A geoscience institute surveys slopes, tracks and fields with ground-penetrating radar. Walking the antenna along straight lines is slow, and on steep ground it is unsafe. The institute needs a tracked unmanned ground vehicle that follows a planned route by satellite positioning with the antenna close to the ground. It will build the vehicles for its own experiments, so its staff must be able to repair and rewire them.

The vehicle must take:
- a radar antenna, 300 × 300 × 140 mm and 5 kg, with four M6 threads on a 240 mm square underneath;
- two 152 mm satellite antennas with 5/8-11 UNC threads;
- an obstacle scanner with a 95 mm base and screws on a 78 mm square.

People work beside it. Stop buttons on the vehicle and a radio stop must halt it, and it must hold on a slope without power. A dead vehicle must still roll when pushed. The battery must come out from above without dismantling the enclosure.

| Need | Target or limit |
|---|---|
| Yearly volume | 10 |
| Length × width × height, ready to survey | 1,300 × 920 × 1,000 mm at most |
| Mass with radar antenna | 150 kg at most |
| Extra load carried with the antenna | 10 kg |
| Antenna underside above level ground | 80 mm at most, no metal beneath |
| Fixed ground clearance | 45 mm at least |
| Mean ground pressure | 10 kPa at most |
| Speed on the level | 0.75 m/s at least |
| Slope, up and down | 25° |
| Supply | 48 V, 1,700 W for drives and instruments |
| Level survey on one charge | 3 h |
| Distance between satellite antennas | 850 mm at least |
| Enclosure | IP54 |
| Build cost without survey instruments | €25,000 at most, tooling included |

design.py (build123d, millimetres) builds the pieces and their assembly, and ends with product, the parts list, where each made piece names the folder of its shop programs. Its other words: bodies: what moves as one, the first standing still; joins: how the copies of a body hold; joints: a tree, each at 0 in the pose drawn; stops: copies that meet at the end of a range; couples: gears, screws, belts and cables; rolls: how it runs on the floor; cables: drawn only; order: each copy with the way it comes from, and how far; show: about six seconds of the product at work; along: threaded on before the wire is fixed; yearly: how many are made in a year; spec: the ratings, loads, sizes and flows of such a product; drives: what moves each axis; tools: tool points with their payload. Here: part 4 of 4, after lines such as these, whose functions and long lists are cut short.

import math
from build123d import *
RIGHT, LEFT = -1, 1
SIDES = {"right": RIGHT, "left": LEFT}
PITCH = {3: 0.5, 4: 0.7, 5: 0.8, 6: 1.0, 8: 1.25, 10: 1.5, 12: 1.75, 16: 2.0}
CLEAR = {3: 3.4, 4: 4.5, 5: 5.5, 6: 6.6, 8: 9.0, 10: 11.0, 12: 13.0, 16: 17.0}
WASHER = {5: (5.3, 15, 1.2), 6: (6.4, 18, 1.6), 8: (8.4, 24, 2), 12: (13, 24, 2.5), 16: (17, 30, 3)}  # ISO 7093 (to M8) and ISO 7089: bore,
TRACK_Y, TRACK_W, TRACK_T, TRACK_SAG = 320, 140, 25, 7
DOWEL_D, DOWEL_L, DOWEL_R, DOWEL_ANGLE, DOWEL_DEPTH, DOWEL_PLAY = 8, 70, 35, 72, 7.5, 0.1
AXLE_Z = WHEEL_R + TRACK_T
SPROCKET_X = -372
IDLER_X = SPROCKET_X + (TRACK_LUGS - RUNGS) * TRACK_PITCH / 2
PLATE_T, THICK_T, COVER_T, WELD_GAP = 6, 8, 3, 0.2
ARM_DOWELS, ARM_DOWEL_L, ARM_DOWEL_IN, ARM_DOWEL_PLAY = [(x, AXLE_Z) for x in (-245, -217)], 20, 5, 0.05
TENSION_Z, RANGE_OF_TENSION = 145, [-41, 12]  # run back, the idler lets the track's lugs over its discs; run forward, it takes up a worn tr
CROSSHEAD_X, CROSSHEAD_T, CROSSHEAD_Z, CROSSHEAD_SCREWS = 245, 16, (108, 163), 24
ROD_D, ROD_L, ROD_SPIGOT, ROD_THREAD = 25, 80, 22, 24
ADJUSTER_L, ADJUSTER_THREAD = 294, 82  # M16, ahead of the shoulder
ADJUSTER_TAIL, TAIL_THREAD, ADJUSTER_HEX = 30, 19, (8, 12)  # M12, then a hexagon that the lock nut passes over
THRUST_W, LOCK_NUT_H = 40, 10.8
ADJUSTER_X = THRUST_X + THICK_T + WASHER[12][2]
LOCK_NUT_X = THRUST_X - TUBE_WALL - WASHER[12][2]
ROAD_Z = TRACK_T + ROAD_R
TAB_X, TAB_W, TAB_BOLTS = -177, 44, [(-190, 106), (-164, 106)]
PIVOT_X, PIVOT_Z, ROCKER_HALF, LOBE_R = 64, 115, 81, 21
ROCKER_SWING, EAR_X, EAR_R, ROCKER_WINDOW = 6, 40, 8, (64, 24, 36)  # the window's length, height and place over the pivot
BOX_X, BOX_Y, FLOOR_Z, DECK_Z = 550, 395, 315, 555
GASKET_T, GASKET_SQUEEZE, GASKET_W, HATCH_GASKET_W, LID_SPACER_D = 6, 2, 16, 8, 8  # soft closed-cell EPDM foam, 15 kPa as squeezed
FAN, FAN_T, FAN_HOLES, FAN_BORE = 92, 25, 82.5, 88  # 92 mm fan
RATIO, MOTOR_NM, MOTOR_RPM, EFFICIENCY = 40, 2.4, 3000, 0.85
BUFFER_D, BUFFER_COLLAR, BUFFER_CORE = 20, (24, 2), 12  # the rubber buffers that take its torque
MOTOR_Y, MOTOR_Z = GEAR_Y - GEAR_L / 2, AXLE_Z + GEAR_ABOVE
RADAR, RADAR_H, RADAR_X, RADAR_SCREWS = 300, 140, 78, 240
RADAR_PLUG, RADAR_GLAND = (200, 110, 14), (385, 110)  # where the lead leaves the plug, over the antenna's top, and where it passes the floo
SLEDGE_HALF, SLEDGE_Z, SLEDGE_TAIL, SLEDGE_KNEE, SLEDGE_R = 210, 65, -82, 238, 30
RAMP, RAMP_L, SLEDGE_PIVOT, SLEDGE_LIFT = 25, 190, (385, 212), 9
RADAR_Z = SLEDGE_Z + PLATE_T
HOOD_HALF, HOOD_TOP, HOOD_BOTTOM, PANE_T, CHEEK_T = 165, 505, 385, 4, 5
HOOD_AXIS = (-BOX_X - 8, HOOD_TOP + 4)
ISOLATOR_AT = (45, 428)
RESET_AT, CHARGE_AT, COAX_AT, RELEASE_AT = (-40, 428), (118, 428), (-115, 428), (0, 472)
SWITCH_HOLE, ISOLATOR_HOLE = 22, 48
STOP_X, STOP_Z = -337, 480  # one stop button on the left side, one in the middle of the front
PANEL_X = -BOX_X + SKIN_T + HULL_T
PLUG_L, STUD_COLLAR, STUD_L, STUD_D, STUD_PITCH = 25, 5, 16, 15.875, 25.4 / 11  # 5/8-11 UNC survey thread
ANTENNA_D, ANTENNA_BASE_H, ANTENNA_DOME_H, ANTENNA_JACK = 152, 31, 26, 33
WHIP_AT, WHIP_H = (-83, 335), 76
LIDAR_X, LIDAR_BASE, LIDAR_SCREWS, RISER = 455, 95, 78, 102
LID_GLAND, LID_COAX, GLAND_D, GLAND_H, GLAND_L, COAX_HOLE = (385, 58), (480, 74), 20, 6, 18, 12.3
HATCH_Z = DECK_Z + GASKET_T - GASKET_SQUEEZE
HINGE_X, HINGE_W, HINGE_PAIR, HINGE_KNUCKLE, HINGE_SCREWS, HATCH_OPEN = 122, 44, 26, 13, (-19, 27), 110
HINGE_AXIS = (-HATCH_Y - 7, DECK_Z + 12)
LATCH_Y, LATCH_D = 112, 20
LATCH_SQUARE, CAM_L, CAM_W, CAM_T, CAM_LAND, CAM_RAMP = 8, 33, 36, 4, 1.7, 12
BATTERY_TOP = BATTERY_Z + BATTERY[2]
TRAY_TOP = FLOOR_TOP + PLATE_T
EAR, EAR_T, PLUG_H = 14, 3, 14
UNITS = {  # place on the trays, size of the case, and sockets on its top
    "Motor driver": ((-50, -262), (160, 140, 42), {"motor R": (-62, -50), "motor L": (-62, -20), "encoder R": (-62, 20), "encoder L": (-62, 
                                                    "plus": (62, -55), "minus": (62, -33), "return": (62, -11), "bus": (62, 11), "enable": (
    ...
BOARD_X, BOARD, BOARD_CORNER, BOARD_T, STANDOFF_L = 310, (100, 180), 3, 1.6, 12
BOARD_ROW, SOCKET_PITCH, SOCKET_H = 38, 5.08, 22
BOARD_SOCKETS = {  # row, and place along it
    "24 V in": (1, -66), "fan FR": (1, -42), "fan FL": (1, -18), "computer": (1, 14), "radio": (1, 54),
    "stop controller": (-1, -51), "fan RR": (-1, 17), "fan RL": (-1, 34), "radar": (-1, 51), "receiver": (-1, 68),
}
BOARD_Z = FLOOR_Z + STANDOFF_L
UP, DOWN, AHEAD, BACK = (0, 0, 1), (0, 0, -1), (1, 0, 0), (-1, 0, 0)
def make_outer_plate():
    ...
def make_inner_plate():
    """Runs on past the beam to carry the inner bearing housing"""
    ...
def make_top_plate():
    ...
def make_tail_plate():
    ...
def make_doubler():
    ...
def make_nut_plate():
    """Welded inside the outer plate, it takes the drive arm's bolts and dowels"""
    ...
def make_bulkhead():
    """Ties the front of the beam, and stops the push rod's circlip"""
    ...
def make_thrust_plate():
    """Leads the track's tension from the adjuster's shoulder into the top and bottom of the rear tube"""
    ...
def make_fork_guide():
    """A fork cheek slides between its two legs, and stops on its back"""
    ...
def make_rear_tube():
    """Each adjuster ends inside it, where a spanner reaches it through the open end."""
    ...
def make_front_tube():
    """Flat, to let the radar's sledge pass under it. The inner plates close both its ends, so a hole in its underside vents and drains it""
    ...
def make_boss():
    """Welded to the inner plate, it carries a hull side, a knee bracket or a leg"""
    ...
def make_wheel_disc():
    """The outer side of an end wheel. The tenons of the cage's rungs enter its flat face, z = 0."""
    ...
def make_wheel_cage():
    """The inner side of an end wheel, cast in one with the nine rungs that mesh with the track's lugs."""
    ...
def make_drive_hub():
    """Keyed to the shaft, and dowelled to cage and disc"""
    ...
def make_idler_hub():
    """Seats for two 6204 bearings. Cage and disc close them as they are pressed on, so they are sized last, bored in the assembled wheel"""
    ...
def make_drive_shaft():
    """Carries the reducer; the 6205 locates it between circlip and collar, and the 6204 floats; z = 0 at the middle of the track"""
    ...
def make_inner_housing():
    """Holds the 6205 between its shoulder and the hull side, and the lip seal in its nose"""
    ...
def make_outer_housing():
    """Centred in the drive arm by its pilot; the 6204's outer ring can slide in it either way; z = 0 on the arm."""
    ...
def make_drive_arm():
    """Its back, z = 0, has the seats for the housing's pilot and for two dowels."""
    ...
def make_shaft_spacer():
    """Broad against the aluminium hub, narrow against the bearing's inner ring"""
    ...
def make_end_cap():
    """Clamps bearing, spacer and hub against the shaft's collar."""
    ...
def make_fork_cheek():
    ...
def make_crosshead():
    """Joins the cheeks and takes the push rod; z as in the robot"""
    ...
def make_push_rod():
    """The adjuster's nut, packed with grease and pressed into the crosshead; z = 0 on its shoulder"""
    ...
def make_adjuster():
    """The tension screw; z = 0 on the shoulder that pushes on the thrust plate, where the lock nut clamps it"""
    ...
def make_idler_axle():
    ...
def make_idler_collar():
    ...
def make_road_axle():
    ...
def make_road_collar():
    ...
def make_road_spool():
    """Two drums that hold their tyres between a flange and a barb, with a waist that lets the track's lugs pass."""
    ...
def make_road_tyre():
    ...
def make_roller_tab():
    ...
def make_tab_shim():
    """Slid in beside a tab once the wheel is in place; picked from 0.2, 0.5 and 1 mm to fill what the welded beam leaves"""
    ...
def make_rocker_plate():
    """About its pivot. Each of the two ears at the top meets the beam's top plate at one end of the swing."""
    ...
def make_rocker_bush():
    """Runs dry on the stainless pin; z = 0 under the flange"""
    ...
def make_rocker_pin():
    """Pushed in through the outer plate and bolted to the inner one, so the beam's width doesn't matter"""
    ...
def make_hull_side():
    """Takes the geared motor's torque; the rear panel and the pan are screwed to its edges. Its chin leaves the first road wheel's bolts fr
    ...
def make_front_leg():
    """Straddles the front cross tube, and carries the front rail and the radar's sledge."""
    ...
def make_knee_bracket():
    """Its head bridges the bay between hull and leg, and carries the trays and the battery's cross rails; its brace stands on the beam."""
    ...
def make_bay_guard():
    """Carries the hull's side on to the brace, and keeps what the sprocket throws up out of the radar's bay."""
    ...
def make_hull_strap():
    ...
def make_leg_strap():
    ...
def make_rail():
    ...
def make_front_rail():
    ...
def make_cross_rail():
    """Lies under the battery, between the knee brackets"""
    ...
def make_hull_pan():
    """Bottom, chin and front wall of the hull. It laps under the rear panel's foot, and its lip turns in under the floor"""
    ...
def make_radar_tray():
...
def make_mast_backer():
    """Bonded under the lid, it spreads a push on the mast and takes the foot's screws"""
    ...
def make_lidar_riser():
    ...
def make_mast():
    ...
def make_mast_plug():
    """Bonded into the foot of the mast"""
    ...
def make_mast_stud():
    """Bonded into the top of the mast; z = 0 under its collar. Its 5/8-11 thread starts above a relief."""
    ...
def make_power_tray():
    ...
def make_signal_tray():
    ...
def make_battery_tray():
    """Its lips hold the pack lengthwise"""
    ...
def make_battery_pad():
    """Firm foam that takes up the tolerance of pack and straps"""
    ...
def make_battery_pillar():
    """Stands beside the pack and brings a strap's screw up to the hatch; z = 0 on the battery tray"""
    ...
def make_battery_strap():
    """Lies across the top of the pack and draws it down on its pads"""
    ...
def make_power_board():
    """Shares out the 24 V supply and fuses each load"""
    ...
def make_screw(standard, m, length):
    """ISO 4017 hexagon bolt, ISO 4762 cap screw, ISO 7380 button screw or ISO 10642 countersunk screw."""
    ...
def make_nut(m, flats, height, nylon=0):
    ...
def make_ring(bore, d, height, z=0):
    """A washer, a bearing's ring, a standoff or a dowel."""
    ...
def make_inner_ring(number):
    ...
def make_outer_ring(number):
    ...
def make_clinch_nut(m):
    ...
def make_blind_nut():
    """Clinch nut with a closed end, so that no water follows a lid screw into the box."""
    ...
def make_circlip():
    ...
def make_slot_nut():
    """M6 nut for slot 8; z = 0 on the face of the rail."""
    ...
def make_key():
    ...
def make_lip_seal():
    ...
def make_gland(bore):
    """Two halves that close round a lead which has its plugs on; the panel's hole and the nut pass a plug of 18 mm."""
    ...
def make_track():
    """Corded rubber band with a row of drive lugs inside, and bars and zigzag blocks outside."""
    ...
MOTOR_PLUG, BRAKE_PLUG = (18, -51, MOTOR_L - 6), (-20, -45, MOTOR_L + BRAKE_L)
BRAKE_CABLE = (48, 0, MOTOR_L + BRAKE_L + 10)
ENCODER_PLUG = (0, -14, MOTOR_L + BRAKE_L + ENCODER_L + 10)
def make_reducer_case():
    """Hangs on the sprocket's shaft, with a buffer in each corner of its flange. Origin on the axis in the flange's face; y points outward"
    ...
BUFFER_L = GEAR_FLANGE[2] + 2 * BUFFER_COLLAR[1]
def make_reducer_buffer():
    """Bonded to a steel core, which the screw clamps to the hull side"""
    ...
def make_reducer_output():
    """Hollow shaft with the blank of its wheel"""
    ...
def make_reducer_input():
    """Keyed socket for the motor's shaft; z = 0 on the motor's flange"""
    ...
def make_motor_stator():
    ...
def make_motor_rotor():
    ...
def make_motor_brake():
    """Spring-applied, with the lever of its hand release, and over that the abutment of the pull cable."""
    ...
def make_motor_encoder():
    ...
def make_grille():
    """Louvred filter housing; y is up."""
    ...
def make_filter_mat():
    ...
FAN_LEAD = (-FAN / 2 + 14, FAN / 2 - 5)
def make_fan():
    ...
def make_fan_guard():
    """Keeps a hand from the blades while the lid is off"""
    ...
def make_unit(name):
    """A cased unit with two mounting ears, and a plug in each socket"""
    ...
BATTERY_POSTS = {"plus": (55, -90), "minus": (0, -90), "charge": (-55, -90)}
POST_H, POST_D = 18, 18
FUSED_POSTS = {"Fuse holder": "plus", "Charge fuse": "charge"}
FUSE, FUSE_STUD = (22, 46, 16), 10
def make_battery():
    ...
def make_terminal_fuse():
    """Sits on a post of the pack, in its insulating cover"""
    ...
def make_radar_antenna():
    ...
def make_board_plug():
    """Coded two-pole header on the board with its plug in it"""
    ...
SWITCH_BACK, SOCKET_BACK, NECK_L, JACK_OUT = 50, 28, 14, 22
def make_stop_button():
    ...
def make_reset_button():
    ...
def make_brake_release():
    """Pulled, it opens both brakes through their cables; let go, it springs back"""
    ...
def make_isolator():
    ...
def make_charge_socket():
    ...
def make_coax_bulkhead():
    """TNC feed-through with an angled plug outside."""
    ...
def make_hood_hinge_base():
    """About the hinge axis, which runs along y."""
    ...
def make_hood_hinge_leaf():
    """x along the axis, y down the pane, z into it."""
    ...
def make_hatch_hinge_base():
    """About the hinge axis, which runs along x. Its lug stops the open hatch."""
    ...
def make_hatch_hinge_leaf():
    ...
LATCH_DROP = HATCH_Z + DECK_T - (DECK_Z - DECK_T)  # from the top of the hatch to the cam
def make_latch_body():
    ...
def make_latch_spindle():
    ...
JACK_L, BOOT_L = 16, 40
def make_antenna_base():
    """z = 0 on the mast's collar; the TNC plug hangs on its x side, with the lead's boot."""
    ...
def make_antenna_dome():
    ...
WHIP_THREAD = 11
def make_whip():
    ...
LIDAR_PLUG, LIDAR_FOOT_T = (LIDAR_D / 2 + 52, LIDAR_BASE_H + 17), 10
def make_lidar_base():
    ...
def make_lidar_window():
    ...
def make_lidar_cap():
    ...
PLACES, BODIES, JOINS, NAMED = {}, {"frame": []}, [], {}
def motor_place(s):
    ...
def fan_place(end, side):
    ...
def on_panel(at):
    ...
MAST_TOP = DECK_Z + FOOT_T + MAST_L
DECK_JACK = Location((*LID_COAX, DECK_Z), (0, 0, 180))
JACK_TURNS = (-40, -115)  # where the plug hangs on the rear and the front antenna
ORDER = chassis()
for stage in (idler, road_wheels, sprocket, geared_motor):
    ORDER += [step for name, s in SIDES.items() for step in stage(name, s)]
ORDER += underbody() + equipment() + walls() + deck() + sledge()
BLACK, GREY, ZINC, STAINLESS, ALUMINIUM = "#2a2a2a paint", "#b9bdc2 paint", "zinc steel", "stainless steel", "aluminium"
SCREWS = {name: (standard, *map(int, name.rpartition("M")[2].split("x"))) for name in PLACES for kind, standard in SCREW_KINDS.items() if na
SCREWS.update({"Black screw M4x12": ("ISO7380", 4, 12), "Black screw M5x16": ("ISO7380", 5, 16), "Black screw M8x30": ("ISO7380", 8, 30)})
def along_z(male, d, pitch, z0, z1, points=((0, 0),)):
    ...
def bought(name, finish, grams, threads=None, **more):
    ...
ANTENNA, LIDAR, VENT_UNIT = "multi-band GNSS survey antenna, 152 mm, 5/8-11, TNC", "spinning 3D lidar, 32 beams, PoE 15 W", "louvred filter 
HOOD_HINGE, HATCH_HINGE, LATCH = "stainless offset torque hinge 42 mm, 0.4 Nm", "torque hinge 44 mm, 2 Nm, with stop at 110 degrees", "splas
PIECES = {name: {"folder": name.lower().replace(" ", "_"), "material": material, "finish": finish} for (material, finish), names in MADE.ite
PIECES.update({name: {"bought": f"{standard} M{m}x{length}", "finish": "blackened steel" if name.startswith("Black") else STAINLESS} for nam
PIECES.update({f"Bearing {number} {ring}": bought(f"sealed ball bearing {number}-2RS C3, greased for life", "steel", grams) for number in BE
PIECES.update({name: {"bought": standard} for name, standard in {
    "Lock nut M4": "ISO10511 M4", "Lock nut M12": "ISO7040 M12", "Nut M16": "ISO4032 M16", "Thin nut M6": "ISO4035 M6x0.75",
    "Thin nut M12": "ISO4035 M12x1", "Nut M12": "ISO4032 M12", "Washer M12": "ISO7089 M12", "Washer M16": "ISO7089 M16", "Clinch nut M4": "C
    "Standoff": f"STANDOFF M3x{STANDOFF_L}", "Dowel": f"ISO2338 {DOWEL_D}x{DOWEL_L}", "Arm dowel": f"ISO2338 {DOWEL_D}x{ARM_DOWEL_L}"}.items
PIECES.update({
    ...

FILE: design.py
    "Inertial unit": bought("inertial measurement unit, USB 5 V", "#d9762b paint", 55),
    "Computer": bought("fanless computer 24 V 60 W, with PoE, CAN and watchdog contact", "#3a3d42 paint", 2200),
    "Plug 2 pole": bought("coded header and plug, 5.08 mm, 2 poles, 12 A", "green plastic", 5),
    "Stop button": bought("latching emergency stop button 22 mm, IP65, two normally closed contacts, 24 V 3 A", "#c0281e plastic", 55, along_z(True, SWITCH_HOLE, 1.5, 0, -NECK_L)),
    "Reset button": bought("push button 22 mm, IP65, normally open, 24 V 3 A", "#2f5fa8 plastic", 35, along_z(True, SWITCH_HOLE, 1.5, 0, -NECK_L)),
    "Brake release": bought("spring-return pull knob 22 mm with two Bowden cables and a normally closed contact", "black plastic", 130, along_z(True, SWITCH_HOLE, 1.5, 0, -NECK_L)),
    "Isolator": bought("battery isolator switch 48 V 100 A, IP66", "#c0281e plastic", 150, along_z(True, ISOLATOR_HOLE, 1.5, 0, -NECK_L)),
    "Charge socket": bought("charging socket 60 V 10 A with shrouded poles, pilot contact and cap, 22 mm", "black plastic", 25, along_z(True, SWITCH_HOLE, 1.5, 0, -NECK_L)),
    "Coax bulkhead": bought("TNC bulkhead feed-through with angled plug", "nickel", 35, along_z(True, 12, 1, 0, -12)),
    "Hood hinge base": bought(HOOD_HINGE, STAINLESS, 18), "Hood hinge leaf": bought(HOOD_HINGE, STAINLESS, 10),
    "Hatch hinge base": bought(HATCH_HINGE, "black plastic", 20), "Hatch hinge leaf": bought(HATCH_HINGE, "black plastic", 12),
    "Latch body": bought(LATCH, "chrome", 18, along_z(True, LATCH_D, 1.5, 0, 0.2 - LATCH_DROP)),
    "Latch spindle": bought(LATCH, "chrome", 16, along_z(False, 5, 0.8, 0.2 - LATCH_DROP - CAM_T, 12.2 - LATCH_DROP - CAM_T)),
    "Antenna base": bought(ANTENNA, "#24262b plastic", 280, along_z(False, STUD_D, STUD_PITCH, 0, STUD_L + 3)), "Antenna dome": bought(ANTENNA, "#f2f2f0 plastic", 100),
    "Whip": bought("2.4 GHz whip aerial, splash-proof bulkhead mount", "black plastic", 14, along_z(True, 6, 0.75, 0, -WHIP_THREAD)),
    "Lidar base": bought(LIDAR, ALUMINIUM, 380), "Lidar window": bought(LIDAR, "black plastic", 90), "Lidar cap": bought(LIDAR, ALUMINIUM, 60),
})
PIECES["Adjuster"]["threads"] = along_z(True, 16, PITCH[16], ADJUSTER_L, ADJUSTER_L - ADJUSTER_THREAD) + along_z(True, 12, PITCH[12], -ADJUSTER_TAIL, TAIL_THREAD - ADJUSTER_TAIL)
PIECES["Push rod"]["threads"] = along_z(False, 16, PITCH[16], -ROD_L, ROD_THREAD - ROD_L)


# ---------------------------------------------------------------- cables

def lead(d, finish, *points, bend=4.5):
    """A cable along straight runs through the points; bend: the radius of its bends, in diameters."""
    points = [Vector(p) for p in points]
    ways = [(b - a).normalized() for a, b in zip(points, points[1:])]
    through = [(points[0], ways[0])]
    for corner, before, after in zip(points[1:], ways, ways[1:]):
        reach = bend * d * math.tan(math.radians(before.get_angle(after)) / 2)
        through += [(corner - before * reach, before), (corner + after * reach, after)]
    through.append((points[-1], ways[-1]))
    return {"d": d, "finish": finish, "through": [["frame", [round(v, 1) for v in at], [round(v, 3) for v in way]] for at, way in through]}


def hanging(d, finish, start, end, *points):
    """A cable that hangs in free curves through the points, from one (place, way) to another."""
    chain = [Vector(p) for p in (start[0], *points, end[0])]
    ways = [Vector(start[1]), *[(b - at).normalized() + (at - a).normalized() for a, at, b in zip(chain, chain[1:], chain[2:])], Vector(end[1])]
    return {"d": d, "finish": finish, "through": [["frame", [round(v, 1) for v in at], [round(v, 3) for v in way.normalized()]] for at, way in zip(chain, ways)]}


def joined(a, b):
    """One cable of two stretches, the second beginning where the first ends."""
    return {**a, "through": a["through"] + b["through"][1:]}


def over(d, finish, a, b, z, *turns):
    """Up from one plug, level at height z by way of the turns, and down into another."""
    return lead(d, finish, a, (a[0], a[1], z), *[(x, y, z) for x, y in turns], (b[0], b[1], z), b)


def rising(a, z, *turns):
    """Points up from a plug and on at height z."""
    return [a, (a[0], a[1], z), *[(x, y, z) for x, y in turns]]


def port(unit, name):
    (x, y), (_, _, height), sockets = UNITS[unit]
    return x + sockets[name][0], y + sockets[name][1], TRAY_TOP + height + PLUG_H


def board_port(name):
    row, y = BOARD_SOCKETS[name]
    return BOARD_X + row * BOARD_ROW, y, BOARD_Z + BOARD_T + SOCKET_H


def from_board(name, x):
    """The turn that a lead makes at x, after it has left its socket square to the row."""
    return x, BOARD_SOCKETS[name][1]


def point(place, *at):
    return tuple((place * Pos(*at)).position)


def battery_post(name, y_out):
    """Where the lead leaves a post of the pack or the fuse on it, and the point at y_out, straight out from there."""
    x, y = BATTERY_POSTS[name]
    reach, z = (FUSE[1] - FUSE[0] / 2, POST_H + FUSE[2] / 2) if name in FUSED_POSTS.values() else (POST_D / 2, POST_H / 2)
    return [(x, y + math.copysign(reach, y_out - y), BATTERY_TOP + z), (x, y_out, BATTERY_TOP + z)]


def behind(place, depth, out=40, aside=(0, 0)):
    """A point straight out from the terminal of a device in a panel, and the terminal."""
    return [point(place, *aside, -depth - by) for by in (out, 0)]


def fan_lead(end, side):
    return [point(fan_place(end, side), *FAN_LEAD, FAN_T + out) for out in (30, 0)]


def antenna_lead(k):
    return point(Location((*MASTS[k], MAST_TOP + STUD_COLLAR), (0, 0, JACK_TURNS[k])), ANTENNA_JACK, 0, 12 - JACK_L - BOOT_L), DOWN


def from_sledge(cable):
    """The cable's first point moves with the sledge."""
    return {**cable, "through": [["sledge", *cable["through"][0][1:]], *cable["through"][2:]]}


RED, DARK, ORANGE, DATA = "red rubber", "black rubber", "orange rubber", "grey rubber"
DRIVER, STOP, PC = "Motor driver", "Stop controller", "Computer"
COAX_X = PANEL_X - JACK_OUT + 2
# Inside, the leads are tied into looms and those from the lid have a loop that lets it lift 250 mm; they are drawn apart and untied
CABLES = [
    # 48 V
    lead(7, RED, *battery_post("plus", -210), (-20, -210, 535), (-290, -140, 470), *behind(on_panel(ISOLATOR_AT), SWITCH_BACK + 10, 60, (-13, 0))),
    lead(7, RED, *rising(port("Contactor", "in"), 464, (-275, -240), (-275, -60)), *behind(on_panel(ISOLATOR_AT), SWITCH_BACK + 10, 40, (13, 0))),
    over(7, RED, port("Contactor", "out"), port(DRIVER, "plus"), 438),
    lead(7, DARK, *battery_post("minus", -149), *rising(port(DRIVER, "minus"), 518)[::-1]),
    lead(4, RED, *battery_post("charge", -165), (-140, -165, 535), (-250, -100, 500), (-330, CHARGE_AT[0], 500), (-400, CHARGE_AT[0], 495), *behind(on_panel(CHARGE_AT), SOCKET_BACK, 60)),
    lead(4, DARK, *battery_post("minus", -55), (-250, -55, 520), (-315, 125, 510), (-400, 125, 500), *behind(on_panel(CHARGE_AT), SOCKET_BACK, 60, (6, 0))),
    over(6, RED, port("Contactor", "tap"), port("Converter", "plus"), 430),
    over(6, DARK, port(DRIVER, "return"), port("Converter", "minus"), 410),
    over(7, RED, port(DRIVER, "bus"), port("Brake chopper", "bus"), 432, (190, -251)),
    # Drives
    over(9, ORANGE, port(DRIVER, "motor R"), point(motor_place(RIGHT), *MOTOR_PLUG), 445, (-390, -290)),
    over(9, ORANGE, port(DRIVER, "motor L"), point(motor_place(LEFT), *MOTOR_PLUG), 425, (-230, -240), (-230, 60)),
    over(5, DATA, port(DRIVER, "encoder R"), point(motor_place(RIGHT), *ENCODER_PLUG), 452, (-310, -205)),
    over(5, DATA, port(DRIVER, "encoder L"), point(motor_place(LEFT), *ENCODER_PLUG), 442, (-200, -190), (-200, 162)),
    over(4, DARK, port(STOP, "brake R"), point(motor_place(RIGHT), *BRAKE_PLUG), 416, (50, -150), (-290, -150)),
    over(4, DARK, port(STOP, "brake L"), point(motor_place(LEFT), *BRAKE_PLUG), 434, (80, -142), (-178, -142), (-178, 95), (-345, 95)),
    *[lead(5, DARK, *rising(point(motor_place(s), *BRAKE_CABLE), RELEASE_AT[1]), *behind(on_panel(RELEASE_AT), SWITCH_BACK, 70, (6 * s, 0)), bend=12) for s in SIDES.values()],  # Bowden cables
    # Stop circuit
    over(4, DARK, board_port("stop controller"), port(STOP, "power"), 420, from_board("stop controller", 200), (200, -229)),
    over(5, DARK, port(STOP, "contactor"), port("Contactor", "coil"), 448),
    over(3, DARK, port("Brake chopper", "thermal switch"), point(Pos(port("Contactor", "coil")), 0, -5, 0), 460, (215, -333)),
    over(5, DARK, port(STOP, "driver"), port(DRIVER, "enable"), 421),
    lead(5, RED, *rising(port(STOP, "front stop"), STOP_Z, (430, -229)), *behind(STOPS["front"], SWITCH_BACK, 70)),
    lead(5, RED, *rising(port(STOP, "left stop"), 460, (170, -140), (170, 150), (-250, 150)), (STOP_X, 240, STOP_Z), behind(STOPS["left"], SWITCH_BACK)[1]),
    lead(4, DARK, *rising(port(STOP, "reset"), 452, (50, -172), (-260, -172), (-260, RESET_AT[0])), *behind(on_panel(RESET_AT), SWITCH_BACK, 60)),
    lead(4, DARK, *rising(port(STOP, "release"), 472, (60, -156), (-245, -156), (-245, 0)), *behind(on_panel(RELEASE_AT), SWITCH_BACK, 60, (0, 7))),
    lead(3, DARK, *rising(port(STOP, "charge"), 480, (134, -148), (-170, -148), (-170, 80), (-300, 80)), *behind(on_panel(CHARGE_AT), SOCKET_BACK, 60, (-6, 0))),
    over(4, DARK, port(STOP, "radio"), port("Radio", "stop"), 476, (178, -150), (178, 270)),
    over(4, DARK, port(STOP, "watchdog"), port(PC, "watchdog"), 466, (455, -205), (455, 328)),
    # 24 V
    over(6, RED, port("Converter", "out"), board_port("24 V in"), 412),
    over(6, DARK, board_port("computer"), port(PC, "power"), 440, from_board("computer", 420), (445, 170)),
    over(5, DARK, board_port("radio"), port("Radio", "power"), 470, (348, 150), (190, 295)),
    over(4, DARK, board_port("radar"), port("Radar controller", "power"), 430, (245, 120), (150, 252)),
    over(4, DARK, board_port("receiver"), port("Receiver", "power"), 415, (272, 160), (165, 230)),
    lead(3, DARK, *rising(board_port("fan FR"), 395, from_board("fan FR", 470), (470, -290)), *fan_lead(1, RIGHT)),
    lead(3, DARK, *rising(board_port("fan FL"), 385, from_board("fan FL", 480), (480, 290)), *fan_lead(1, LEFT)),
    lead(3, DARK, *rising(board_port("fan RR"), 495, from_board("fan RR", 186), (186, -338)), *fan_lead(-1, RIGHT)),
    lead(3, DARK, *rising(board_port("fan RL"), 505, from_board("fan RL", 190), (190, 140), (-300, 140)), *fan_lead(-1, LEFT)),
    # Data
    over(4, DATA, port(PC, "CAN"), port(DRIVER, "CAN"), 487, (399, -165), (60, -165)),
    over(4, DATA, port(PC, "IMU"), port("Inertial unit", "USB"), 450),
    over(4, DATA, port(PC, "receiver"), port("Receiver", "data"), 442),
    over(5, DATA, port(PC, "radar"), port("Radar controller", "LAN"), 456, (155, 266), (30, 266)),
    over(5, DATA, port(PC, "radio"), port("Radio", "LAN"), 430),
    from_sledge(lead(8, DARK, *[(x, RADAR_PLUG[1], RADAR_Z + RADAR_H + RADAR_PLUG[2]) for x in (RADAR_PLUG[0], RADAR_GLAND[0])], (*RADAR_GLAND, 520),
                     *rising(port("Radar controller", "antenna"), 520, (250, 170))[::-1])),
    lead(6, DARK, *[(LIDAR_X + x, y, DECK_Z + PLATE_T + LIDAR_PLUG[1]) for x, y in ((LIDAR_PLUG[0], 0), (LIDAR_PLUG[0] + 28, 0), (LIDAR_PLUG[0] + 28, LID_GLAND[1]))],
         (*LID_GLAND, DECK_Z + PLATE_T + LIDAR_PLUG[1] + 2), (*LID_GLAND, 498), *rising(port(PC, "lidar"), 498, (465, 284), (465, -110), (LID_GLAND[0], -110))[::-1]),
    # Aerials
    joined(hanging(4, DARK, antenna_lead(0), ((COAX_X, -HOOD_HALF - 5, COAX_AT[1]), (0, 1, 0)),
                   (-370, -257, 756), (-372, -280, 682), (-405, -305, 632), (-478, -325, 592), (-556, -332, 564), (-582, -295, 534), (-598, -240, 508),
                   (-604, -198, 494), (-586, -176, 496), (-566, -188, 510), (-564, -216, 527), (-564, -236, 514), (-564, -222, 482), (-560, -198, 442)),
           lead(4, DARK, (COAX_X, -HOOD_HALF - 5, COAX_AT[1]), (COAX_X, COAX_AT[0] - 20, COAX_AT[1]))),
    lead(4, DARK, *rising(port("Receiver", "rear"), 485, (-280, 186), (-300, COAX_AT[0])), *behind(on_panel(COAX_AT), 20)),
    hanging(4, DARK, antenna_lead(1), (point(DECK_JACK, -20, 0, JACK_OUT - 2), BACK), (404, 196, 770), (440, 168, 718), (481, 130, 686), (515, 100, 660), (536, 82, 622), (530, 75, 588)),
    lead(4, DARK, *rising(point(DECK_JACK, 0, 0, -20), 510), *rising(port("Receiver", "front"), 510, (230, 186), (230, -90), (LID_COAX[0], -90))[::-1]),
    lead(3, DARK, *rising(port("Radio", "whip L"), 505, (40, 365), (-240, 365), (-240, WHIP_AT[1])), *rising((*WHIPS[1], DECK_Z - WHIP_THREAD), 505)[::-1]),
    lead(3, DARK, *rising(port("Radio", "whip R"), 510, (-170, 295), (-170, -335)), *rising((*WHIPS[0], DECK_Z - WHIP_THREAD), 510)[::-1]),
]


def copies(name, piece=None):
    piece = piece or make_screw(*SCREWS[name])
    return [place * piece for place in PLACES[name]]


if __name__ == "__main__":
    assembly = Compound(children=[
        *copies("Track", make_track()),  # Track
        *copies("Rear tube", make_rear_tube()),  # Rear tube
        *copies("Inner plate", make_inner_plate()),  # Inner plate
        *copies("Boss", make_boss()),  # Boss
        *copies("Fork guide", make_fork_guide()),  # Fork guide
        *copies("Front tube", make_front_tube()),  # Front tube
        *copies("Outer plate", make_outer_plate()),  # Outer plate
        *copies("Nut plate", make_nut_plate()),  # Nut plate
        *copies("Doubler", make_doubler()),  # Doubler
        *copies("Bulkhead", make_bulkhead()),  # Bulkhead
        *copies("Thrust plate", make_thrust_plate()),  # Thrust plate
        *copies("Top plate", make_top_plate()),  # Top plate
        *copies("Tail plate", make_tail_plate()),  # Tail plate
        *copies("Idler hub", make_idler_hub()),  # Idler hub
        *copies("Idler axle", make_idler_axle()),  # Idler axle
        *copies("Wheel disc", make_wheel_disc()),  # Wheel disc
        *copies("Wheel cage", make_wheel_cage()),  # Wheel cage
        *copies("Idler collar", make_idler_collar()),  # Idler collar
        *copies("Crosshead", make_crosshead()),  # Crosshead
        *copies("Push rod", make_push_rod()),  # Push rod
        *copies("Fork cheek", make_fork_cheek()),  # Fork cheek
        *copies("Adjuster", make_adjuster()),  # Adjuster
        *copies("Road spool", make_road_spool()),  # Road spool
        *copies("Road axle", make_road_axle()),  # Road axle
        *copies("Road tyre", make_road_tyre()),  # Road tyre
        *copies("Road collar", make_road_collar()),  # Road collar
        *copies("Roller tab", make_roller_tab()),  # Roller tab
        *copies("Tab shim", make_tab_shim()),  # Tab shim
        *copies("Rocker plate", make_rocker_plate()),  # Rocker plate
        *copies("Rocker bush", make_rocker_bush()),  # Rocker bush
        *copies("Rocker pin", make_rocker_pin()),  # Rocker pin
        *copies("Drive shaft", make_drive_shaft()),  # Drive shaft
        *copies("Inner housing", make_inner_housing()),  # Inner housing
        *copies("Hull side", make_hull_side()),  # Hull side
        *copies("Front leg", make_front_leg()),  # Front leg
        *copies("Drive hub", make_drive_hub()),  # Drive hub
        *copies("Shaft spacer", make_shaft_spacer()),  # Shaft spacer
        *copies("Outer housing", make_outer_housing()),  # Outer housing
        *copies("Drive arm", make_drive_arm()),  # Drive arm
        *copies("End cap", make_end_cap()),  # End cap
        *copies("Hull pan", make_hull_pan()),  # Hull pan
        *copies("Radar tray", make_radar_tray()),  # Radar tray
        *copies("Sledge side", make_sledge_side()),  # Sledge side
        *copies("Sledge pin", make_sledge_pin()),  # Sledge pin
        *copies("Hull strap", make_hull_strap()),  # Hull strap
        *copies("Leg strap", make_leg_strap()),  # Leg strap
        *copies("Knee bracket", make_knee_bracket()),  # Knee bracket
        *copies("Bay guard", make_bay_guard()),  # Bay guard
        *copies("Rail", make_rail()),  # Rail
        *copies("Front rail", make_front_rail()),  # Front rail
        *copies("Cross rail", make_cross_rail()),  # Cross rail
        *copies("Floor", make_floor()),  # Floor
        *copies("Post", make_post()),  # Post
        *copies("Cleat", make_cleat()),  # Cleat
        *copies("Power tray", make_power_tray()),  # Power tray
        *copies("Signal tray", make_signal_tray()),  # Signal tray
        *copies("Power board", make_power_board()),  # Power board
        *copies("Battery tray", make_battery_tray()),  # Battery tray
        *copies("Battery strap", make_battery_strap()),  # Battery strap
        *copies("Battery pillar", make_battery_pillar()),  # Battery pillar
        *copies("Battery pad", make_battery_pad()),  # Battery pad
        *copies("Mast backer", make_mast_backer()),  # Mast backer
        *copies("Control panel", make_control_panel()),  # Control panel
        *copies("Hood pane", make_hood_pane()),  # Hood pane
        *copies("Hood cheek", make_hood_cheek()),  # Hood cheek
        *copies("Rear panel", make_rear_panel()),  # Rear panel
        *copies("Panel frame", make_panel_frame()),  # Panel frame
        *copies("Rear stiffener", make_rear_stiffener()),  # Rear stiffener
        *copies("Front panel", make_front_panel()),  # Front panel
        *copies("Side panel", make_side_panel()),  # Side panel
        *copies("Rear right corner", make_rear_right_corner()),  # Rear right corner
        *copies("Front right corner", make_front_right_corner()),  # Front right corner
        *copies("Rear left corner", make_rear_left_corner()),  # Rear left corner
        *copies("Front left corner", make_front_left_corner()),  # Front left corner
        *copies("Lid", make_lid()),  # Lid
        *copies("Hatch", make_hatch()),  # Hatch
        *copies("Deck bow", make_deck_bow()),  # Deck bow
        *copies("Hatch bow", make_hatch_bow()),  # Hatch bow
        *copies("Hatch gasket", make_hatch_gasket()),  # Hatch gasket
        *copies("Latch cam", make_latch_cam()),  # Latch cam
        *copies("Mast", make_mast()),  # Mast
        *copies("Mast foot", make_mast_foot()),  # Mast foot
        *copies("Mast plug", make_mast_plug()),  # Mast plug
        *copies("Mast stud", make_mast_stud()),  # Mast stud
        *copies("Lidar riser", make_lidar_riser()),  # Lidar riser
        *copies("Lid gasket", make_lid_gasket()),  # Lid gasket
        *copies("Corner seal", make_corner_seal()),  # Corner seal
        *copies("Bearing 6204 inner", make_inner_ring(6204)),  # Bearing 6204 inner
        *copies("Bearing 6204 outer", make_outer_ring(6204)),  # Bearing 6204 outer
        *copies("Washer M16", make_ring(*WASHER[16])),  # Washer M16
        *copies("Nut M16", make_nut(16, 24, 14.8)),  # Nut M16
        *copies("Nut M12", make_nut(12, 18, LOCK_NUT_H)),  # Nut M12
        *copies("Circlip", make_circlip()),  # Circlip
        *copies("Washer M5", make_ring(*WASHER[5])),  # Washer M5
        *copies("Washer M8", make_ring(*WASHER[8])),  # Washer M8
        *copies("Lid spacer", make_ring(5.3, LID_SPACER_D, GASKET_T - GASKET_SQUEEZE)),  # Lid spacer
        *copies("Bearing 6202 inner", make_inner_ring(6202)),  # Bearing 6202 inner
        *copies("Bearing 6202 outer", make_outer_ring(6202)),  # Bearing 6202 outer
        *copies("Washer M12", make_ring(*WASHER[12])),  # Washer M12
        *copies("Lock nut M12", make_nut(12, 18, 10.8, 3.6)),  # Lock nut M12
        *copies("Bearing 6205 inner", make_inner_ring(6205)),  # Bearing 6205 inner
        *copies("Bearing 6205 outer", make_outer_ring(6205)),  # Bearing 6205 outer
        *copies("Lip seal", make_lip_seal()),  # Lip seal
        *copies("Dowel", make_ring(0, DOWEL_D, DOWEL_L)),  # Dowel
        *copies("Arm dowel", make_ring(0, DOWEL_D, ARM_DOWEL_L)),  # Arm dowel
        *copies("Key", make_key()),  # Key
        *copies("Reducer case", make_reducer_case()),  # Reducer case
        *copies("Reducer output", make_reducer_output()),  # Reducer output
        *copies("Reducer input", make_reducer_input()),  # Reducer input
        *copies("Reducer buffer", make_reducer_buffer()),  # Reducer buffer
        *copies("Buffer core", make_ring(CLEAR[8], BUFFER_CORE, BUFFER_L)),  # Buffer core
        *copies("Motor stator", make_motor_stator()),  # Motor stator
        *copies("Motor rotor", make_motor_rotor()),  # Motor rotor
        *copies("Motor brake", make_motor_brake()),  # Motor brake
        *copies("Motor encoder", make_motor_encoder()),  # Motor encoder
        *copies("Radar antenna", make_radar_antenna()),  # Radar antenna
        *copies("Nylon screw", make_screw("ISO10642", 6, 16)),  # Nylon screw
        *copies("Slot nut", make_slot_nut()),  # Slot nut
        *copies("Standoff", make_ring(3, STANDOFF_D, STANDOFF_L)),  # Standoff
        *copies("Cable gland", make_gland(8.2)),  # Cable gland
        *copies("Gland nut", make_nut(GLAND_D, 26, 5)),  # Gland nut
        *copies("Lid gland", make_gland(6.2)),  # Lid gland
        *copies("Motor driver", make_unit("Motor driver")),  # Motor driver
        *copies("Contactor", make_unit("Contactor")),  # Contactor
        *copies("Stop controller", make_unit("Stop controller")),  # Stop controller
        *copies("Brake chopper", make_unit("Brake chopper")),  # Brake chopper
        *copies("Converter", make_unit("Converter")),  # Converter
        *copies("Radar controller", make_unit("Radar controller")),  # Radar controller
        *copies("Receiver", make_unit("Receiver")),  # Receiver
        *copies("Radio", make_unit("Radio")),  # Radio
        *copies("Inertial unit", make_unit("Inertial unit")),  # Inertial unit
        *copies("Computer", make_unit("Computer")),  # Computer
        *copies("Plug 2 pole", make_board_plug()),  # Plug 2 pole
        *copies("Battery", make_battery()),  # Battery
        *copies("Fuse holder", make_terminal_fuse()),  # Fuse holder
        *copies("Charge fuse", make_terminal_fuse()),  # Charge fuse
        *copies("Stop button", make_stop_button()),  # Stop button
        *copies("Reset button", make_reset_button()),  # Reset button
        *copies("Brake release", make_brake_release()),  # Brake release
        *copies("Panel nut", make_nut(SWITCH_HOLE, 27, 6)),  # Panel nut
        *copies("Charge socket", make_charge_socket()),  # Charge socket
        *copies("Isolator", make_isolator()),  # Isolator
        *copies("Isolator nut", make_nut(ISOLATOR_HOLE, 55, 6)),  # Isolator nut
        *copies("Coax bulkhead", make_coax_bulkhead()),  # Coax bulkhead
        *copies("Thin nut M12", make_nut(12, 18, 6)),  # Thin nut M12
        *copies("Hood hinge base", make_hood_hinge_base()),  # Hood hinge base
        *copies("Hood hinge leaf", make_hood_hinge_leaf()),  # Hood hinge leaf

        *copies("Lock nut M4", make_nut(4, 7, 3.2, 1.8)),  # Lock nut M4
        *copies("Vent grille", make_grille()),  # Vent grille
        *copies("Filter mat", make_filter_mat()),  # Filter mat
        *copies("Fan", make_fan()),  # Fan
        *copies("Fan guard", make_fan_guard()),  # Fan guard
        *copies("Clinch nut M4", make_clinch_nut(4)),  # Clinch nut M4
        *copies("Clinch nut M5", make_clinch_nut(5)),  # Clinch nut M5
        *copies("Blind nut M5", make_blind_nut()),  # Blind nut M5
        *copies("Latch body", make_latch_body()),  # Latch body
        *copies("Latch spindle", make_latch_spindle()),  # Latch spindle
        *copies("Latch nut", make_nut(LATCH_D, 24, 4)),  # Latch nut
        *copies("Hatch hinge base", make_hatch_hinge_base()),  # Hatch hinge base
        *copies("Hatch hinge leaf", make_hatch_hinge_leaf()),  # Hatch hinge leaf
        *copies("Antenna base", make_antenna_base()),  # Antenna base
        *copies("Antenna dome", make_antenna_dome()),  # Antenna dome
        *copies("Whip", make_whip()),  # Whip
        *copies("Thin nut M6", make_nut(6, 10, 3)),  # Thin nut M6
        *copies("Lidar base", make_lidar_base()),  # Lidar base
        *copies("Lidar window", make_lidar_window()),  # Lidar window
        *copies("Lidar cap", make_lidar_cap()),  # Lidar cap
        *copies("Countersunk screw M8x20"),  # Countersunk screw M8x20
        *copies("Bolt M8x16"),  # Bolt M8x16
        *copies("Bolt M12x25"),  # Bolt M12x25
        *copies("Cap screw M10x25"),  # Cap screw M10x25
        *copies("Cap screw M8x30"),  # Cap screw M8x30
        *copies("Bolt M6x20"),  # Bolt M6x20
        *copies("Bolt M8x25"),  # Bolt M8x25
        *copies("Countersunk screw M8x30"),  # Countersunk screw M8x30
        *copies("Cap screw M6x20"),  # Cap screw M6x20
        *copies("Cap screw M8x40"),  # Cap screw M8x40
        *copies("Button screw M5x6"),  # Button screw M5x6
        *copies("Button screw M4x10"),  # Button screw M4x10
        *copies("Button screw M4x12"),  # Button screw M4x12
        *copies("Button screw M8x16"),  # Button screw M8x16
        *copies("Cap screw M8x50"),  # Cap screw M8x50
        *copies("Black screw M8x30"),  # Black screw M8x30
        *copies("Button screw M5x12"),  # Button screw M5x12
        *copies("Button screw M5x16"),  # Button screw M5x16
        *copies("Button screw M6x10"),  # Button screw M6x10
        *copies("Button screw M6x16"),  # Button screw M6x16
        *copies("Button screw M4x8"),  # Button screw M4x8
        *copies("Button screw M3x6"),  # Button screw M3x6
        *copies("Cap screw M4x35"),  # Cap screw M4x35
        *copies("Button screw M5x10"),  # Button screw M5x10
        *copies("Black screw M4x12"),  # Black screw M4x12
        *copies("Black screw M5x16"),  # Black screw M5x16
        *copies("Cap screw M10x35"),  # Cap screw M10x35
        *copies("Button screw M5x25"),  # Button screw M5x25
    ])

RANGE_OF_ADJUSTER = [-360 * v / PITCH[16] for v in RANGE_OF_TENSION[::-1]]
LOCK_NUT_OFF = 360 * (LOCK_NUT_X - ADJUSTER_X + ADJUSTER_TAIL) / PITCH[12]
RATED_NM = 10 * (MOTOR_NM * RATIO * EFFICIENCY // 10)
HOOD_OPEN = 165
TRACKS = {"right": "Track-1", "left": "Track-2"}
ROAD_WHEELS = {1: TAB_X, 2: PIVOT_X - ROCKER_HALF, 3: PIVOT_X + ROCKER_HALF}


def hinge(name, on, at, axis=(0, 1, 0), **more):
    return {"name": name, "type": "hinge", "on": on, "moves": name, "at": list(at), "axis": list(axis), **more}


def side_joints(name, s):
    y, slackened = s * TRACK_Y, {f"{name} lock nut": 180}
    return [hinge(f"{name} sprocket", "frame", (SPROCKET_X, y, AXLE_Z)), hinge(f"{name} rotor", "frame", (SPROCKET_X, s * MOTOR_Y, MOTOR_Z), UP),
            {"name": f"{name} tension", "type": "slide", "on": "frame", "moves": f"{name} fork", "at": [CROSSHEAD_X, y, AXLE_Z], "axis": list(AHEAD), "range": RANGE_OF_TENSION, "after": slackened},
            hinge(f"{name} adjuster", "frame", (ADJUSTER_X, y, TENSION_Z), AHEAD, range=RANGE_OF_ADJUSTER, after=slackened, holds_by=[NAMED[name, "screw"], NAMED[name, "lock nut"]]),
            hinge(f"{name} lock nut", f"{name} adjuster", (LOCK_NUT_X, y, TENSION_Z), BACK, type="screw", pitch=PITCH[12], range=[0, LOCK_NUT_OFF], comes_out=True,
                  holds_by=[NAMED[name, "lock nut"], NAMED[name, "screw"]]),
            hinge(f"{name} idler", f"{name} fork", (IDLER_X, y, AXLE_Z)),
            hinge(f"{name} rocker", "frame", (PIVOT_X, y, PIVOT_Z), range=[-ROCKER_SWING, ROCKER_SWING], holds_by="load"),
            *[hinge(f"{name} road wheel {k}", f"{name} rocker" if k > 1 else "frame", (x, y, ROAD_Z)) for k, x in ROAD_WHEELS.items()]]


def side_couples(name, s):
    drive, teeth, track = f"{name} sprocket", NAMED[f"{name} sprocket", "cage"], TRACKS[name]
    return [{"follows": f"{name} rotor", "drive": drive, "ratio": s * RATIO, "between": [NAMED[name, "input"], NAMED[name, "output"]], "unit": True},
            {"follows": f"{name} idler", "drive": drive, "between": [NAMED[f"{name} idler", "cage"], teeth], "belt": track},
            *[{"follows": f"{name} road wheel {k}", "drive": drive, "between": [NAMED[f"{name} road wheel {k}", "tyre"], teeth], "belt": track} for k in ROAD_WHEELS],
            {"follows": f"{name} tension", "drive": f"{name} adjuster", "ratio": -PITCH[16] / 360, "between": [NAMED[name, "rod"], NAMED[name, "screw"]]}]


def side_stops(name):
    return [{"joint": f"{name} tension", "at": RANGE_OF_TENSION[0], "between": [NAMED[name, "cheek"], NAMED[name, "guide"]]},
            {"joint": f"{name} tension", "at": RANGE_OF_TENSION[1], "between": [NAMED[name, "clip"], NAMED[name, "bulkhead"]]},
            *[{"joint": f"{name} rocker", "at": s * ROCKER_SWING, "between": [NAMED[name, "rocker plate"], NAMED[name, "top plate"]]} for s in (-1, 1)]]


product = {
    "name": "Tracked ground-radar survey robot",
    "yearly": 10,
    "pieces": PIECES,
    "bodies": BODIES,
    "joins": JOINS,
    "joints": [*[joint for name, s in SIDES.items() for joint in side_joints(name, s)],
               hinge("hood", "frame", (HOOD_AXIS[0], 0, HOOD_AXIS[1]), range=[0, HOOD_OPEN], holds_by=["Hood hinge leaf-1", "Hood hinge base-1"]),
               hinge("sledge", "frame", (SLEDGE_PIVOT[0], 0, SLEDGE_PIVOT[1]), range=[0, SLEDGE_LIFT], holds_by="load"),
               hinge("hatch", "frame", (0, *HINGE_AXIS), AHEAD, range=[0, HATCH_OPEN], after={"latch": 90}, holds_by=["Hatch hinge leaf-1", "Hatch hinge base-1"]),
               hinge("latch", "hatch", (0, LATCH_Y, HATCH_Z), UP, holds_by=["Latch spindle-1", "Latch body-1"])],
    "stops": [*[stop for name in SIDES for stop in side_stops(name)], {"joint": "hatch", "at": HATCH_OPEN, "between": ["Hatch hinge leaf-1", "Hatch hinge base-1"]},
              {"joint": "hood", "at": 0, "between": ["Hood cheek-1", "Rear panel-1"]},
              {"joint": "sledge", "at": 0, "between": ["Sledge side-1", "Rear tube-1"]}, {"joint": "sledge", "at": SLEDGE_LIFT, "between": ["Sledge side-1", "Cross rail-1"]}],
    "couples": [couple for name, s in SIDES.items() for couple in side_couples(name, s)],
    "drives": [{"joint": f"{name} sprocket", "by": [NAMED[name, "stator"], NAMED[name, "rotor"]], "rated": RATED_NM, "peak": 2 * RATED_NM, "speed": 6 * MOTOR_RPM / RATIO, "brake": True} for name in SIDES],
    "tools": [{"on": "Radar tray-1", "at": [RADAR_X, 0, SLEDGE_Z], "payload_kg": 10}],
    "rolls": {"along": list(AHEAD), "wheels": [[f"{name} sprocket", NAMED[f"{name} sprocket", "disc"]] for name in SIDES]},
    # Rails: 48 V 40 Ah pack, 60 A fuse on its post, isolator, 100 A contactor, two-channel driver (2 x 20 A, 40 A peak; 10 mm2 leads). It floats: no metal is earthed.
    #   The brake chopper lies on the driver's bus, behind the contactor, and takes what a full or cut-off pack can't: 7 A down a 25 degree slope, where the computer holds the speed to 0.6 m/s.
    #   Its normally closed thermal switch lies in series with the contactor's coil, by a two-core lead to the coil's plug; the mirror contact then trips the stop.
    #   24 V 8 A from the isolated converter, fed ahead of the contactor by 6 mm2 leads, to the power board, which fuses every output.
    #   Charging: 10 A from the socket by two 2.5 mm2 leads: plus through a 15 A fuse on the pack's charging post, and the return from its minus post.
    # Motors: driver channels R and L, by the orange 3 x 4 mm2 cables. Encoders: the driver's encoder inputs, by the grey cables.
    # Stop controller, on 24 V from the board. Inputs: both stop buttons and the radio's stop, each on two channels with test pulses; the computer's
    #   watchdog; the charging socket's pilot; the brake release's contact; the contactor's mirror contact. Any of them latches it off until the reset button
    #   is pressed. Outputs, which then drop: the contactor's coil, the driver's two safe-torque-off inputs, and both brakes (24 V 0.5 A each), which it
    #   lets go only while the driver's release contact says that the motors hold.
    # Fans: the board's four fan sockets. The front pair blows in and the rear pair out; all are drawn the same way round
    # Computer, radio, receiver and radar controller: their own 24 V sockets.
    # Lidar: the computer's PoE port. Inertial unit: USB. Driver: CAN. Radar antenna: its controller, through the gland in the floor.
    # Satellite antennas: the receiver, by coax. Whips: the radio, by coax.
    "cables": CABLES,
    "order": ORDER,
    "show": [{"move": {"roll": 900}, "seconds": 2.5}, {"move": {"roll": 0}, "seconds": 2}, {"move": {"sledge": 8, "hood": 100, "latch": 90}, "seconds": 0.8}, {"move": {"sledge": 0, "hatch": 100}, "seconds": 1}],
    "spec": {"grams": 150000, "volts": 48, "watts": 1700, "ip": 54},
}
